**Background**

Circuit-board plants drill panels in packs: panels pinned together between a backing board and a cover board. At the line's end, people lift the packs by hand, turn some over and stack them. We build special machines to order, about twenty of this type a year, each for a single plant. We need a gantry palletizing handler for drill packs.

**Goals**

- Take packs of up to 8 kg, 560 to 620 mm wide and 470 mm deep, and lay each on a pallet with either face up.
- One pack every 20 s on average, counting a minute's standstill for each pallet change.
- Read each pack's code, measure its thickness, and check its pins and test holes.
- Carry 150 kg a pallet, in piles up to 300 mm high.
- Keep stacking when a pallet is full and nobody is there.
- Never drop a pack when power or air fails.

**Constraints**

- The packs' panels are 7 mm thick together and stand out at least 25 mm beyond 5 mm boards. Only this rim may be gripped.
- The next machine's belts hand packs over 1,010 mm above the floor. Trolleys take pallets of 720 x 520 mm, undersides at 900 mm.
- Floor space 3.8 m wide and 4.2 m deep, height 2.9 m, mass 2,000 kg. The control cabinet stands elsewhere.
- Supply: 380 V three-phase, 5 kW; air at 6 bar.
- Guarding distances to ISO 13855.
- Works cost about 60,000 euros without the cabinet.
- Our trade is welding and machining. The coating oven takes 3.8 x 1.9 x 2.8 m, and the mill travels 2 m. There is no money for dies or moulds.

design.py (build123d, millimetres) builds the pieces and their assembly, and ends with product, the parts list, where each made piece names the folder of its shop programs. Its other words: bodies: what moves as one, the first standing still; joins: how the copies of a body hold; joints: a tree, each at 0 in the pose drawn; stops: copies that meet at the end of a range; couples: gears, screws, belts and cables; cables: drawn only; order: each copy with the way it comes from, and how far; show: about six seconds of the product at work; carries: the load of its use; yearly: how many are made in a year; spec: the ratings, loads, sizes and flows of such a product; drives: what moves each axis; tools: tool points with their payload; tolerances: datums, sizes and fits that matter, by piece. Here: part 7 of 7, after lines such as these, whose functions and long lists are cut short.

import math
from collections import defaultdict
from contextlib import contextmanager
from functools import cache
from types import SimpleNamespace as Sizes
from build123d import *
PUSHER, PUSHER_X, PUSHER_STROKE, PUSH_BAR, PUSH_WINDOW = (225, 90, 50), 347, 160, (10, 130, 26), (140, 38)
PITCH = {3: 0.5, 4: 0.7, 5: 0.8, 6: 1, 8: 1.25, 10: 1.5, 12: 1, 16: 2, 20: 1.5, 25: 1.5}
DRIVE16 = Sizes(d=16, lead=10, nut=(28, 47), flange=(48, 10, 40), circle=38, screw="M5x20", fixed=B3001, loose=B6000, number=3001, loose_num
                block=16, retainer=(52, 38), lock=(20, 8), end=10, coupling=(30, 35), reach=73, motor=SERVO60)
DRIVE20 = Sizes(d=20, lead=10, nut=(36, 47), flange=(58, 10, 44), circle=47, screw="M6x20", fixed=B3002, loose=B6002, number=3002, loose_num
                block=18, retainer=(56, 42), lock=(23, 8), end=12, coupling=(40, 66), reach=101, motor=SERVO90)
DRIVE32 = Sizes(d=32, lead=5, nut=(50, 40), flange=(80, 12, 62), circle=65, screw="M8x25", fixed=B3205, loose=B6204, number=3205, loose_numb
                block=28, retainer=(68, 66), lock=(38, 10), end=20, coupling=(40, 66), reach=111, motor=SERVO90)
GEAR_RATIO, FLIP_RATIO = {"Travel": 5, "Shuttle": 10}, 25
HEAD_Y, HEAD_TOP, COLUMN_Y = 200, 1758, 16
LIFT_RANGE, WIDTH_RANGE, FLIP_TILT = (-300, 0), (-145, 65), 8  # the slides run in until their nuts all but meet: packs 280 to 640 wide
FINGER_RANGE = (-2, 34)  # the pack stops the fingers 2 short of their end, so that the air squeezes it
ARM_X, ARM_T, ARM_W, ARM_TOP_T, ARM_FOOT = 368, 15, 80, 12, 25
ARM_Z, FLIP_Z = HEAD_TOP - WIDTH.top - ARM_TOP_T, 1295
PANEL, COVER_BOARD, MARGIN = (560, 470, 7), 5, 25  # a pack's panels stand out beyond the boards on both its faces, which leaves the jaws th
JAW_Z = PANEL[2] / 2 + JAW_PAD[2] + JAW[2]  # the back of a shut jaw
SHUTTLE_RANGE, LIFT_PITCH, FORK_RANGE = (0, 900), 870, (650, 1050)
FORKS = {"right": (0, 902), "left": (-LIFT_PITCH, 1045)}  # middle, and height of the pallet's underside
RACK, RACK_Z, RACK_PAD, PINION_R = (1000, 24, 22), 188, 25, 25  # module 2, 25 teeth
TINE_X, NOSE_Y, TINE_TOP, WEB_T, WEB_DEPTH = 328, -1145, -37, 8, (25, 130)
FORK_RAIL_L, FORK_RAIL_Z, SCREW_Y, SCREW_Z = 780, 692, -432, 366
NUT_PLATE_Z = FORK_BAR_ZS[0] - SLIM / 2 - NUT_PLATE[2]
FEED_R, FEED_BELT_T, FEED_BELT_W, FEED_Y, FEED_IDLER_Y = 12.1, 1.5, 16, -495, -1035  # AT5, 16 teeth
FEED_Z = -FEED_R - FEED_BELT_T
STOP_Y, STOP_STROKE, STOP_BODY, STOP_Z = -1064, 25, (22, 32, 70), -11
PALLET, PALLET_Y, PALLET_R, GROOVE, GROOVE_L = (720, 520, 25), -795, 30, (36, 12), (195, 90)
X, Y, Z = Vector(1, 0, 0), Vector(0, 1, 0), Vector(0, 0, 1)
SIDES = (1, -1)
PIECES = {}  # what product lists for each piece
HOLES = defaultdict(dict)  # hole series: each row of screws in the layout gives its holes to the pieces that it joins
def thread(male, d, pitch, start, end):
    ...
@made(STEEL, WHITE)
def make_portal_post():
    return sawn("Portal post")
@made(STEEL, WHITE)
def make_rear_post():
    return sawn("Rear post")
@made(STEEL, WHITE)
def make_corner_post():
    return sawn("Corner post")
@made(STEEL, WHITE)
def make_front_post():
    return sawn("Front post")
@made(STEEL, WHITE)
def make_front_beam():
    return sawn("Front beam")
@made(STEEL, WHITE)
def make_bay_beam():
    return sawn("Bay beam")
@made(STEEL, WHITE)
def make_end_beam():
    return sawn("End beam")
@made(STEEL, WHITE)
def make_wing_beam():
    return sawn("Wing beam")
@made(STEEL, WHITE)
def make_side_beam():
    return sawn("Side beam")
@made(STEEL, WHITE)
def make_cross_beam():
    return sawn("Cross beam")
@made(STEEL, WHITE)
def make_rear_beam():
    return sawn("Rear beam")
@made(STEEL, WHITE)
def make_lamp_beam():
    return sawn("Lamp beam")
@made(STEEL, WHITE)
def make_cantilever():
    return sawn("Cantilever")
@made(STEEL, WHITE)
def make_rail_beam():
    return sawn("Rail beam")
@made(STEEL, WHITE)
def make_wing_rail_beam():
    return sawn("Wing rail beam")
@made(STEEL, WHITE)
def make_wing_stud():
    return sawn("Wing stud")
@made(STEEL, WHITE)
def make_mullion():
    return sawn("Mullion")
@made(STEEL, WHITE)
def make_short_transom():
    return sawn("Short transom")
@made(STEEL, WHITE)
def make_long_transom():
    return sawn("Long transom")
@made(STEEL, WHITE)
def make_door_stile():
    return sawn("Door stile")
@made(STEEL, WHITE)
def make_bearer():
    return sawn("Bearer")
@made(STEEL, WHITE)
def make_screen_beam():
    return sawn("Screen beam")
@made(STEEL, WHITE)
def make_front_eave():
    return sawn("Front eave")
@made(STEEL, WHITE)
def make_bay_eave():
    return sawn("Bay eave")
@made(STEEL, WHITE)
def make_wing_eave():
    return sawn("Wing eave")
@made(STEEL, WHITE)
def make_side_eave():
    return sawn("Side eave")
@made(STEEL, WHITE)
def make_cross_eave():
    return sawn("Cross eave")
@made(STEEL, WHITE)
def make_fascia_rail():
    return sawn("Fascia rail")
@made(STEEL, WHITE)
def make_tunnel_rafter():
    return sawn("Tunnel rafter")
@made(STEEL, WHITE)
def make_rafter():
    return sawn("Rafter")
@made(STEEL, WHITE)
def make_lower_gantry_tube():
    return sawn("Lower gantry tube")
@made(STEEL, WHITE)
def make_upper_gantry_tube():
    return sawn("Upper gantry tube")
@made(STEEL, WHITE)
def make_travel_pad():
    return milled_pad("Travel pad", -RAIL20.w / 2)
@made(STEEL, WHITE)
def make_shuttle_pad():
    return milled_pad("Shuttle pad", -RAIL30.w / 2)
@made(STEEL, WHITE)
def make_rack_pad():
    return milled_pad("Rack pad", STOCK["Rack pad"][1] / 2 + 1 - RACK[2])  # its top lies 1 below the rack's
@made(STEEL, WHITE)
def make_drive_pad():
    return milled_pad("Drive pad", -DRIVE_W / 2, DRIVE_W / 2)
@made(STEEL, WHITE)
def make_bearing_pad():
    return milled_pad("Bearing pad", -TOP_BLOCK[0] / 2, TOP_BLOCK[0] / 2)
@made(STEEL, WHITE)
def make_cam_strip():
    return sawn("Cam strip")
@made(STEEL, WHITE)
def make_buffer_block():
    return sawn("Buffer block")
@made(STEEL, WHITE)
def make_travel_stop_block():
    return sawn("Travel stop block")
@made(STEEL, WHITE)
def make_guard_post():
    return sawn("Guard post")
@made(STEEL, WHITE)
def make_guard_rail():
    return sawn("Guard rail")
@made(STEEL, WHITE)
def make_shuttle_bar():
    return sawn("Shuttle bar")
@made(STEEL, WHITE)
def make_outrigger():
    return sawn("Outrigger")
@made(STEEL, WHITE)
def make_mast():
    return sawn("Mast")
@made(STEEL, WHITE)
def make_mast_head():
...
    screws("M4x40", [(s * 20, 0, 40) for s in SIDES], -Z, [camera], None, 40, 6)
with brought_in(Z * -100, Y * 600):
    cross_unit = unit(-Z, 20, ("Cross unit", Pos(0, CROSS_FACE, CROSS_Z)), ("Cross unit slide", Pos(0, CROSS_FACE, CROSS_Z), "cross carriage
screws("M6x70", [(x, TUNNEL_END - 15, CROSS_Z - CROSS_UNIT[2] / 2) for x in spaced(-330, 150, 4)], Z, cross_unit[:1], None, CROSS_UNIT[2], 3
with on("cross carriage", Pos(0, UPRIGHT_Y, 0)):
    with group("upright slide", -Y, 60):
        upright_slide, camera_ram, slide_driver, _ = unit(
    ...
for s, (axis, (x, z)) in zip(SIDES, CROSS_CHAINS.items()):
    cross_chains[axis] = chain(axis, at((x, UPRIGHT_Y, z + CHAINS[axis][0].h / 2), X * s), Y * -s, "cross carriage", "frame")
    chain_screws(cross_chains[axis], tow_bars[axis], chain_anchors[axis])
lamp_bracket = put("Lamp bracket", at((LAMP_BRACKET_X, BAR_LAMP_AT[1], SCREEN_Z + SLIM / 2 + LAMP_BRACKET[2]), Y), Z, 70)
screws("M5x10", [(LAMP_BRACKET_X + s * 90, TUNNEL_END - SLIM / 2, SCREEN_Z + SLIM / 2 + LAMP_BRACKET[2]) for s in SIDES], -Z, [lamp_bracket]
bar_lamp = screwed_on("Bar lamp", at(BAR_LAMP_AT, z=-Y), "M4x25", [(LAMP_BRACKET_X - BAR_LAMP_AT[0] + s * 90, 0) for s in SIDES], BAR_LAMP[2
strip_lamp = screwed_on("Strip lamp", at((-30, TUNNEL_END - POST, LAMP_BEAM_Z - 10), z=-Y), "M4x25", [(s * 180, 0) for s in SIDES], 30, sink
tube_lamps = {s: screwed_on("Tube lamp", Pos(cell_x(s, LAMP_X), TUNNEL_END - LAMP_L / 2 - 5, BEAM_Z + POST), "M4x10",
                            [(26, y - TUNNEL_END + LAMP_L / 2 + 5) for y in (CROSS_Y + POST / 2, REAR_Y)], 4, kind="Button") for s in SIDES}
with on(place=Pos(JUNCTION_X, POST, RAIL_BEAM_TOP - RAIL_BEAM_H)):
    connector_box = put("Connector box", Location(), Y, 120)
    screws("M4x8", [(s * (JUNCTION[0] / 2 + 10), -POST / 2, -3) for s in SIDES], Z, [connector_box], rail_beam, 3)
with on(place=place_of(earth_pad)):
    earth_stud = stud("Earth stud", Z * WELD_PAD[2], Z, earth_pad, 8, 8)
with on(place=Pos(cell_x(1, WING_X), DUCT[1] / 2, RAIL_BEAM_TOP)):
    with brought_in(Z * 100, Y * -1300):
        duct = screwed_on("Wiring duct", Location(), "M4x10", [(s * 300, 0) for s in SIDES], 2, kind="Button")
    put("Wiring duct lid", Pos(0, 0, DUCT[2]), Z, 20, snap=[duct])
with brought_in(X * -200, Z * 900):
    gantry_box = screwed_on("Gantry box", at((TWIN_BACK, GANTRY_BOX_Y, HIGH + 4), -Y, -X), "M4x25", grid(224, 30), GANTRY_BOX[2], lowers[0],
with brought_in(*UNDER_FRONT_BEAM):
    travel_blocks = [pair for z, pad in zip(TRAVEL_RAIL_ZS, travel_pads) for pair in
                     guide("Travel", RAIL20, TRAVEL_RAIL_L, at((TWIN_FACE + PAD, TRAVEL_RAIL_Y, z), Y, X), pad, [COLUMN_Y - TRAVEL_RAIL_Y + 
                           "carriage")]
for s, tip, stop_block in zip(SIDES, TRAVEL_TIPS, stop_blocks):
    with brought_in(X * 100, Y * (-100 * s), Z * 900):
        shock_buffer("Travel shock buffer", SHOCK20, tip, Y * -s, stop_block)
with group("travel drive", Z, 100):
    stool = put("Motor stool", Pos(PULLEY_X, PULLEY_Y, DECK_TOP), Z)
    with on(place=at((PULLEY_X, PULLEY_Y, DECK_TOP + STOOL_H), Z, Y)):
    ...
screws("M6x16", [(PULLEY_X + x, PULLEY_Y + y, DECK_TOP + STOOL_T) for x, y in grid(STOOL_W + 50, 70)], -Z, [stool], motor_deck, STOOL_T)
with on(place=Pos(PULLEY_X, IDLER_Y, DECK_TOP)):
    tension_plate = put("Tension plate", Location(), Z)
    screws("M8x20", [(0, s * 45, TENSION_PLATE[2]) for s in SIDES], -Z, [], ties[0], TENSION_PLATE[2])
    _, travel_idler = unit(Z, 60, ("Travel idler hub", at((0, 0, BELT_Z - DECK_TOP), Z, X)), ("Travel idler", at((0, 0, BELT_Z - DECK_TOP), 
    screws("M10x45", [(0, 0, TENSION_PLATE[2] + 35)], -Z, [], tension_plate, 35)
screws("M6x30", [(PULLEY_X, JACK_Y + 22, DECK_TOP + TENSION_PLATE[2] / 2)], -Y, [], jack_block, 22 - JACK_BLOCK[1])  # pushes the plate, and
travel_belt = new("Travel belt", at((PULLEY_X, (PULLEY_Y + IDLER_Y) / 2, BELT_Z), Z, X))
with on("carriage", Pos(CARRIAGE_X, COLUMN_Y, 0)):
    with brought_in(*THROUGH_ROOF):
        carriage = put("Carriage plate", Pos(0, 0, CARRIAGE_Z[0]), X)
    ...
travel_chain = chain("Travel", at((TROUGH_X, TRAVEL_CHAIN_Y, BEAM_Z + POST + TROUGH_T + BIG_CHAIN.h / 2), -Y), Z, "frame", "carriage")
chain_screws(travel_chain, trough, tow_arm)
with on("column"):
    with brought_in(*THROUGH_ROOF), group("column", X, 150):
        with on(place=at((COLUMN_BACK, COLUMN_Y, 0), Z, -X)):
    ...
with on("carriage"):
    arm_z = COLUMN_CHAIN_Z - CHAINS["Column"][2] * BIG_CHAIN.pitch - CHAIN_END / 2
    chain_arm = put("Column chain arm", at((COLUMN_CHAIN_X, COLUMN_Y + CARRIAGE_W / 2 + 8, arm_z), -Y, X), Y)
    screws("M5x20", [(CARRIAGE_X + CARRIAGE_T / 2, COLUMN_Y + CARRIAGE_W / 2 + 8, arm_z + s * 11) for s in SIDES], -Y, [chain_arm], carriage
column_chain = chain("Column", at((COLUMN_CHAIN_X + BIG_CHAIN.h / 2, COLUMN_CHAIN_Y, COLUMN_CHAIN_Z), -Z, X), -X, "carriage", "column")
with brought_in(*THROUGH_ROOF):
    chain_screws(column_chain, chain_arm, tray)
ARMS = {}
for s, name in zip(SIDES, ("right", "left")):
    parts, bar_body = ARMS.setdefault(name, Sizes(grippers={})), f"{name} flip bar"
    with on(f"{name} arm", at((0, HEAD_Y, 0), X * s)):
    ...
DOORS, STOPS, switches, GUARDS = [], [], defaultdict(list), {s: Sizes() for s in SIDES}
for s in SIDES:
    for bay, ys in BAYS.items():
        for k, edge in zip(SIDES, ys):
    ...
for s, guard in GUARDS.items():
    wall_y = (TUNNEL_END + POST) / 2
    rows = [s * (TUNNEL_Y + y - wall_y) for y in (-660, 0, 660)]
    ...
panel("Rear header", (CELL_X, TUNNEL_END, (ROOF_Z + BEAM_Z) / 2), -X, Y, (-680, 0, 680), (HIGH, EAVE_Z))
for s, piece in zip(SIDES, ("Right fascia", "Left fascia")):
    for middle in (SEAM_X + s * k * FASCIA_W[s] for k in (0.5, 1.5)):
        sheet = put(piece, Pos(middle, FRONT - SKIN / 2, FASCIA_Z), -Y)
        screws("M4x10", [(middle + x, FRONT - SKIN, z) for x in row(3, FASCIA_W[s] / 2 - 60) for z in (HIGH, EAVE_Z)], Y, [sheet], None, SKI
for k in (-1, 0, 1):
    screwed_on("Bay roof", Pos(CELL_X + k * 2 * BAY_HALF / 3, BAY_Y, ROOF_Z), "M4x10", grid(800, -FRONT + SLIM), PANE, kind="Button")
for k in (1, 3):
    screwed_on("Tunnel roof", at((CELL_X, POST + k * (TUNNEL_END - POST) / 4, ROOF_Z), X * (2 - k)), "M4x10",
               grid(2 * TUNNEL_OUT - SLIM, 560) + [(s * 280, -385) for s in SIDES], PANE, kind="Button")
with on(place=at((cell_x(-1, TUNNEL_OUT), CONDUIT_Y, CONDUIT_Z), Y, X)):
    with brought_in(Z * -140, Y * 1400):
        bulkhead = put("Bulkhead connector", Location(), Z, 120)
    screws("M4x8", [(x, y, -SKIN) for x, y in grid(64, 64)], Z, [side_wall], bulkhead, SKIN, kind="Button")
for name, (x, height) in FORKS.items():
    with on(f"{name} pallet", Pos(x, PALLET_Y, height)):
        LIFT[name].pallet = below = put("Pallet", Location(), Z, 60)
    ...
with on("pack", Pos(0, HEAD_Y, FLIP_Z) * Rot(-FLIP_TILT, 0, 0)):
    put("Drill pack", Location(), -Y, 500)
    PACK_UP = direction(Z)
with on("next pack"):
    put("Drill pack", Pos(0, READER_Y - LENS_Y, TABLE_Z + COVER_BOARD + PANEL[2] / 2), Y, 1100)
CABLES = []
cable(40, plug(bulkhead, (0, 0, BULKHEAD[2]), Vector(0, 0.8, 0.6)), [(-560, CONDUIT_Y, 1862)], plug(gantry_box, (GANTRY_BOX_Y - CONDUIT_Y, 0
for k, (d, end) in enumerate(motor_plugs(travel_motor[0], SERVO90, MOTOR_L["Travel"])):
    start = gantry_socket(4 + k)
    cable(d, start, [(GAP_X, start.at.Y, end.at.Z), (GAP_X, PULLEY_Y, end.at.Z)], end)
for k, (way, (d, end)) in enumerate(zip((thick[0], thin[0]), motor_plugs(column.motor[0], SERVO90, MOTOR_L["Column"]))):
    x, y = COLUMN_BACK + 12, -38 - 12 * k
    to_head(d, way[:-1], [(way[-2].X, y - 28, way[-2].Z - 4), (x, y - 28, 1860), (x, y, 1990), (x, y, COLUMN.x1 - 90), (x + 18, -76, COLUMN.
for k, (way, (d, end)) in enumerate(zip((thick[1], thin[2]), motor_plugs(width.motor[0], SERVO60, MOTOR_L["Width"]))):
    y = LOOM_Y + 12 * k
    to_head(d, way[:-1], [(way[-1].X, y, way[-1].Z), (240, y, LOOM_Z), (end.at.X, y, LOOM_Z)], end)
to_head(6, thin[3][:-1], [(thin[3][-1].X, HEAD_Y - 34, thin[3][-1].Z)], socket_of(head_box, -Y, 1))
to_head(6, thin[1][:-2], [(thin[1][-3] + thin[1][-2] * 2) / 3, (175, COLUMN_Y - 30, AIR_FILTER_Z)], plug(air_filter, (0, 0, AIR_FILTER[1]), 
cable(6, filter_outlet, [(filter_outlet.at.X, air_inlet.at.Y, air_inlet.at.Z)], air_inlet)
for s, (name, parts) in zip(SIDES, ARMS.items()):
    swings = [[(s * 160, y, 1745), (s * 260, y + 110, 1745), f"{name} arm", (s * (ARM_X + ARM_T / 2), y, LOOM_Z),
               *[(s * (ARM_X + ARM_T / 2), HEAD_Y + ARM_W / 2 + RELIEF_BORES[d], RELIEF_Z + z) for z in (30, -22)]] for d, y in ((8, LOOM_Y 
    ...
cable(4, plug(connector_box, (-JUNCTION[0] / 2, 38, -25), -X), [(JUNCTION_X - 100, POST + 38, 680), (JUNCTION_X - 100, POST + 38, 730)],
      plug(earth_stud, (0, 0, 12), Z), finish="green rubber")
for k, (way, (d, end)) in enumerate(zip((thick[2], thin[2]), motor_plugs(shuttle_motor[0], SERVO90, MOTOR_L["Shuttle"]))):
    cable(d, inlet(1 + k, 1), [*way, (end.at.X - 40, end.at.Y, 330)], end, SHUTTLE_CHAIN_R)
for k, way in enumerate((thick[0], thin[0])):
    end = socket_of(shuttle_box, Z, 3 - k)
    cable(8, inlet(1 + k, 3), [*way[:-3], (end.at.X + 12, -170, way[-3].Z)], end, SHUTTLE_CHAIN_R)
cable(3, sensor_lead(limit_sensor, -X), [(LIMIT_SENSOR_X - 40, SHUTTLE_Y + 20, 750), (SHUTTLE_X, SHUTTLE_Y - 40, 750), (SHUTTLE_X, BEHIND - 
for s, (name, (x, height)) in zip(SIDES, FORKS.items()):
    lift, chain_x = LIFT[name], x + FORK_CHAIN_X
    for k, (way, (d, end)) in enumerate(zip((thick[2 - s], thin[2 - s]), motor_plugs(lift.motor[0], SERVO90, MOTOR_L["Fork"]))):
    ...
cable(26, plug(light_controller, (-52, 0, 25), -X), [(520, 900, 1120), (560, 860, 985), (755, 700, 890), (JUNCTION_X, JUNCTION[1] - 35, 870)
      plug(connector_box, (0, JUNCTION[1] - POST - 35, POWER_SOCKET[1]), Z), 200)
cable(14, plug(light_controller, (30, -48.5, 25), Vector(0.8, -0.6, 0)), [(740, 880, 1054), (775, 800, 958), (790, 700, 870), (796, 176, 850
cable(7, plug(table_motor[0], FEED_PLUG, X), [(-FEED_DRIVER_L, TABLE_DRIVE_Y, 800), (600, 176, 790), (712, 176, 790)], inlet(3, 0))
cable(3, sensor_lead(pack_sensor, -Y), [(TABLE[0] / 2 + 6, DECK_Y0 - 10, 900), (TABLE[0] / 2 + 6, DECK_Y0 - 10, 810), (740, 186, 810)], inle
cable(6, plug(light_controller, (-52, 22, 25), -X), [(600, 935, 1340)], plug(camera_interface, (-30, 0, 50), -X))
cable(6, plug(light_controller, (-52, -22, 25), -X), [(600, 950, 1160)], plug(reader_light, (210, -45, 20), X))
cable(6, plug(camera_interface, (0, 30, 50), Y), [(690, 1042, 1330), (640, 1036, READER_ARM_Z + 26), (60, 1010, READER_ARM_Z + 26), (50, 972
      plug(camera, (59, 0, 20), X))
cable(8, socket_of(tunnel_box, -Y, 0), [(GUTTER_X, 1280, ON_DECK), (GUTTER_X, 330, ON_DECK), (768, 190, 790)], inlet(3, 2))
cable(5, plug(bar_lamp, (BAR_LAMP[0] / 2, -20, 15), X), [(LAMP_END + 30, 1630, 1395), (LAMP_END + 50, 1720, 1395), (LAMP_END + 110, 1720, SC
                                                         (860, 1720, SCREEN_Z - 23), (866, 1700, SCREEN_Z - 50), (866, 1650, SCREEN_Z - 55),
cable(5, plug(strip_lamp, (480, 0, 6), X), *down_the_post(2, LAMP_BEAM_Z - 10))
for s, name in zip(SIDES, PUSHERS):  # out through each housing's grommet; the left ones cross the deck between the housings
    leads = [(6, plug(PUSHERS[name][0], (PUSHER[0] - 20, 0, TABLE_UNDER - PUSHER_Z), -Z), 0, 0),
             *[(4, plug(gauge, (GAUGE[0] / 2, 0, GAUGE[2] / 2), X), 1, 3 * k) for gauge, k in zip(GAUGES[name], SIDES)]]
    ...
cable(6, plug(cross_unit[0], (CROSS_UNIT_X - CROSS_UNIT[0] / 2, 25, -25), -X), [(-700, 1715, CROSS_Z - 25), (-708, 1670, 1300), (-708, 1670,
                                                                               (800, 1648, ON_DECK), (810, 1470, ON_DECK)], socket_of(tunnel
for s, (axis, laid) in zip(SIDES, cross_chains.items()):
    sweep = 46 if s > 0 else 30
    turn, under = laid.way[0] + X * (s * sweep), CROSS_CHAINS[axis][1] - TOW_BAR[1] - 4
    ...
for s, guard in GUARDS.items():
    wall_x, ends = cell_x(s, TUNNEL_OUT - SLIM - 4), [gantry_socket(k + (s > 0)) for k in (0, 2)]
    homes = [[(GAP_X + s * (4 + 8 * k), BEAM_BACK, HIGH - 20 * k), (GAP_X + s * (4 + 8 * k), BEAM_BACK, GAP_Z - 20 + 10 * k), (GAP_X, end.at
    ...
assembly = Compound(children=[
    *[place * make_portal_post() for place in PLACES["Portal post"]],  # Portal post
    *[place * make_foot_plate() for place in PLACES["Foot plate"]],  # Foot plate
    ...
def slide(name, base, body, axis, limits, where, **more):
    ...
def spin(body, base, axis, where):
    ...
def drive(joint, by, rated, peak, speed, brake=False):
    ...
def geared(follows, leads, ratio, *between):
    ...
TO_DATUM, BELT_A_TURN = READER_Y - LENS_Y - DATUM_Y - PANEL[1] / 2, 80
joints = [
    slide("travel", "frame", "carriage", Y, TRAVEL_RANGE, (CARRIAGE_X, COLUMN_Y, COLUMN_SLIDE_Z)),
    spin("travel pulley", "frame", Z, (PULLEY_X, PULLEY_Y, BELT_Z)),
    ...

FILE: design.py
couples = [
    {"follows": "travel pulley", "drive": "travel", "between": [belt_clamp, travel_pulley], "belt": travel_belt},  # its ends meet in the clamp; drawn closed
    {"follows": "travel idler", "drive": "travel pulley", "between": [travel_idler, travel_pulley], "belt": travel_belt},
    geared("travel rotor", "travel pulley", GEAR_RATIO["Travel"], *travel_gear),
    geared("column screw", "head lift", 360 / DRIVE20.lead, column.screw, column.nuts[0]),
    geared("width screw", "width", -360 / DRIVE16.lead, width.screw, width.nuts[0]),
    geared("left width", "width screw", -DRIVE16.lead / 360, width.nuts[1], width.screw),
    geared("shuttle pinion", "shuttle", math.degrees(1 / PINION_R), pinion, rack),
    geared("shuttle rotor", "shuttle pinion", GEAR_RATIO["Shuttle"], *shuttle_gear),
    *[{"follows": f"{parts.name} idler", "drive": "table shaft", "between": [parts.idler, parts.pulley], "belt": parts.belt} for parts in lanes.values()],
]
# Rated: motor torque x gearing x 0.9 (0.85 in the feeds' gearboxes). Peak: the torque limit set in each driver. Air drives: at 6 bar.
# Each range is the axis's own: the controller keeps the head up while it crosses the masts, and while the shuttle runs under it.
# Before the head comes down, the idle lift sinks until its load lies 50 below the one being worked.
drives = [
    drive("travel", travel_motor, 420, 1000, 1000, True),
    drive("head lift", column.motor, 1350, 4000, 400, True),
    drive("width", width.motor, 710, 2100, 200),
    drive("shuttle", shuttle_motor, 860, 2500, 500, True),
    drive("table shaft", table_motor, 7, 10, 600),
    drive("camera traverse", cross_unit, 180, 360, 400),
    drive("camera lift", (upright_slide, camera_ram), 90, 180, 200, True),
    *[drive(f"{name} centring", pusher, 90, 180, 200) for name, pusher in PUSHERS.items()],
]
for s, (name, parts) in zip(SIDES, ARMS.items()):
    joints.append({**spin(f"{name} flip bar", f"{name} arm", X, (s * (ARM_X + ARM_T), HEAD_Y, FLIP_Z)), "name": f"{name} flip",
                   "range": [FLIP_TILT - 180, FLIP_TILT]})
    joints.append(spin(f"{name} flip rotor", f"{name} arm", parts.rotor_axis, parts.rotor_at))
    couples.append(geared(f"{name} flip rotor", f"{name} flip", FLIP_RATIO, parts.rotor, parts.motor[1]))
    drives.append(drive(f"{name} flip", (parts.motor[0], parts.rotor), 7, 20, 240, True))
    for end, (gripper, upper, lower) in parts.grippers.items():
        clamp, where = f"{name} {end}", listed(place_of(upper).position)
        joints.append(slide(f"{clamp} clamp", f"{name} flip bar", f"{clamp} upper jaw", PACK_UP, FINGER_RANGE, where))
        joints.append(slide(f"{clamp} lower jaw", f"{name} flip bar", f"{clamp} lower jaw", -PACK_UP, FINGER_RANGE, where))
        couples.append(geared(f"{clamp} lower jaw", f"{clamp} clamp", 1, lower, upper))
        drives.append(drive(f"{clamp} clamp", (gripper, upper), 200, 200, 80))
# The open jaws stand 1 above the pallet. The pack sinks with the lower ones until its board lands, and they go 0.5 further and come out free.
JAW_GAP, RELEASE, BACK_OFF = 1, 25, 80  # the width at which the pack is free; the head's rise after that
AXIS_UP = JAW_GAP + JAW_Z + FINGER_RANGE[1]  # the flip axis above what the pack is laid on or taken from, either way up
LET_DOWN, SET_DOWN = AXIS_UP - COVER_BOARD - PANEL[2] / 2, FORKS["left"][1] + PALLET[2] + AXIS_UP - FLIP_Z
# The pack is squeezed in the jaws and turns with both flip bars. It stays behind when they open, so its joint hangs on the column
joints.append(slide("pack", "column", "pack", -Z, (0, LET_DOWN + BACK_OFF), (0, HEAD_Y, FLIP_Z), type="turn-slide", about=listed(X), loose=True,
                    after={"width": RELEASE}))
for name, (x, height) in FORKS.items():
    lift, fork = LIFT[name], f"{name} fork"
    joints += [
        slide(f"{name} lift", "shuttle", fork, Z, [z - height for z in FORK_RANGE], (x, SCREW_Y, height + NUT_PLATE_Z)),
        spin(f"{name} lift screw", "shuttle", Z, (x, SCREW_Y, SCREW_Z)),
        spin(f"{name} feed shaft", fork, X, (x, FEED_Y, height + FEED_Z)),
        slide(f"{name} feed", fork, f"{name} pallet", -Y, (0, PALLET[1]), (x, PALLET_Y, height), lifts_off=True, comes_out=True,
              after={f"{parts.name} stop": STOP_STROKE for parts in lift.tines.values()}),
    ]
    STOPS.append({"joint": f"{name} feed", "at": 0, "between": [lift.pallet, lift.tines[1].plate]})
    couples.append(geared(f"{name} lift screw", f"{name} lift", -360 / DRIVE32.lead, *lift.screw))
    couples.append({"follows": f"{name} feed shaft", "drive": f"{name} feed", "between": [lift.pallet, lift.tines[1].pulley], "belt": lift.tines[1].belt})
    drives += [drive(f"{name} lift", lift.motor, 3600, 8000, 180, True), drive(f"{name} feed", lift.feed_motor, 570, 780, 130)]
    for s, parts in lift.tines.items():
        joints.append(spin(f"{parts.name} idler", fork, X, (x + s * TINE_X, FEED_IDLER_Y, height + FEED_Z)))
        joints.append(slide(f"{parts.name} stop", fork, f"{parts.name} stop", -Z, (0, STOP_STROKE), listed(place_of(parts.cylinder[1]).position)))
        couples.append({"follows": f"{parts.name} idler", "drive": f"{name} feed shaft", "between": [parts.idler, parts.pulley], "belt": parts.belt})
        drives.append(drive(f"{parts.name} stop", parts.cylinder, 90, 120, 100))

for piece, entry in PIECES.items():  # the tapped holes of bought units
    if "grams" in entry and (tapped := [hole for hole in HOLES[piece].values() if hole.tapped]):
        entry["threads"] = [thread(False, hole.m, PITCH[hole.m], hole.at, hole.at + hole.way * hole.depth) for hole in tapped]


def flipped(angle):
    return {"right flip": angle, "left flip": angle, "pack.turn": angle}


def opened(stroke):
    return {f"{name} {end} clamp": stroke for name in ARMS for end in ("front", "rear")}


def centred(stroke):
    return {f"{name} centring": stroke for name in PUSHERS}


def conveyed(distance):
    return {"table shaft": 360 * distance / BELT_A_TURN, "next pack": distance}


product = {
    "name": "Gantry palletizing handler for circuit-board drill packs",
    "yearly": 20,
    "pieces": {piece: PIECES[piece] for piece in PLACES},
    "bodies": dict(BODIES),
    "joins": JOINS,
    "joints": joints + DOORS,
    "stops": STOPS,
    "couples": couples,
    "drives": drives,
    "tools": [*[{"on": f"Jaw pad-{k}", "at": listed(place_of(f"Jaw pad-{k}").position), "payload_kg": 2} for k in (2, 4, 6, 8)],  # a pack of 8 kg
              *[{"on": LIFT[name].pallet, "at": [x, PALLET_Y, height + PALLET[2]], "payload_kg": 150} for name, (x, height) in FORKS.items()]],
    # The cabinet stands apart, with isolator, 16 A breaker, controller, eight servo drivers with overload trips, safety controller,
    # two fused 24 V supplies, and the air's shut-off, filter, regulator and safety dump valve. Its lines end at the connector box and the bulkhead.
    # Rails: motor phases, 220 V from the drivers on 380 V three-phase, 16 A, each motor on 25 A contacts of its own; 24 V 60 A for feeds (24 A), cross unit, upright slide
    #   and centring cylinders (16 A), lamps, reader, camera and gauges (5 A);
    #   24 V 10 A for seven brakes (3.5 A), door locks (1.3 A), scanners, curtain, valves and sensors (2 A); air at 6 bar; earth to the frame's stud and in every motor cable.
    # Conduit from the bulkhead to the gantry's junction box, then:
    #   travel motor, brake and encoder: 750 W driver, 14 A peak, and brake relay; tube lamps: 24 V output; eight door locks: in series to the safety controller.
    # From that box through the travel and column chains:
    #   column motor, brake and encoder: 750 W driver, 14 A peak, and brake relay; width motor and encoder: 400 W driver, 8.5 A peak;
    #   flip motors, brakes and encoders: two 100 W drivers, 3 A peak, geared together by the controller, one hybrid cable each;
    #   24 V with fieldbus, and air, to the head's terminal box: clamp valves and reed switches, in one sleeve with the air.
    # From the connector box through the shuttle chain:
    #   shuttle motor, brake and encoder: 750 W driver, 14 A peak; fork motors, brakes and encoders: two 1 kW drivers, 18 A peak; a brake relay each;
    #   24 V with fieldbus, and air, to the shuttle's terminal box: stack sensors and limit switches. On through each fork's chain: feed motor with its driver built in, 8 A peak;
    #   stop valve: 24 V outputs; pallet sensors and the stops' reed switches: 24 V inputs.
    # From the connector box: 24 V with fieldbus to the table motor with its driver built in, 8 A peak; pack sensor: 24 V input; reader and its light: 24 V outputs and Ethernet;
    #   24 V with fieldbus to the tunnel's terminal box: cross unit (8 A peak), upright slide and centring cylinders (2.5 A peak each), which have their drivers
    #   built in and never start together; camera, four laser gauges and the two rear lamps;
    #   light curtain, two scanners and six stop buttons: the safety controller.
    # A button, a door, the curtain or a scanner makes every driver brake its axis (safe stop 1: 0.3 s for the laden shuttle, after 0.05 s to respond).
    #   Then the torque goes off, the brakes close, the valves' coils are cut and the air is dumped. The valves stay as they are, and their check valves
    #   keep a pack clamped until it is released by hand. The doors unlock only at standstill.
    # The curtain is never muted: pallets are changed at standstill, with the feeds alone enabled by a hold-to-run key. The scanners watch the whole floor
    #   behind the curtain, and nothing restarts until it is clear and the cabinet's reset is pressed.
    # Belts, pinion and grippers have no guards of their own: the walls, the locked doors, the curtain and the next station shut them in.
    "cables": CABLES,
    "order": ORDER,
    "tolerances": {"together": [["Gantry lug", "Gantry seat"]]},
    "show": [
        {"move": centred(PUSHER_X - 11 - PUSH_BAR[0] - PANEL[0] / 2), "seconds": 0.4},
        {"move": centred(0), "seconds": 0.4},
        {"move": {"shuttle": LIFT_PITCH, "right lift": -200, "left lift": -220, **conveyed(TO_DATUM * 2 / 3), **flipped(FLIP_TILT - 180),
                  "camera traverse": -80}, "seconds": 2.4},
        {"move": {"travel": PALLET_Y - HEAD_Y, "left lift": 0, **conveyed(TO_DATUM), "camera lift": -100}, "seconds": 1.5},
        {"move": {"head lift": SET_DOWN}, "seconds": 0.6},
        {"move": {"pack.slide": LET_DOWN, **opened(LET_DOWN)}, "seconds": 0.5},
        {"move": opened(FINGER_RANGE[1]), "seconds": 0.1},
        {"move": {"width": RELEASE}, "seconds": 0.3},
        {"move": {"head lift": SET_DOWN + BACK_OFF, "pack.slide": LET_DOWN + BACK_OFF, "width": WIDTH_RANGE[1], "right outer stop": STOP_STROKE,
                  "right inner stop": STOP_STROKE}, "seconds": 0.4},
        {"move": {"right feed": 140}, "seconds": 1.2},
    ],
    "carries": [{"on": [LIFT["left"].pallet], "newtons": 1470}],
    "spec": {"grams": 1500000, "volts": 380, "watts": 5000},
}
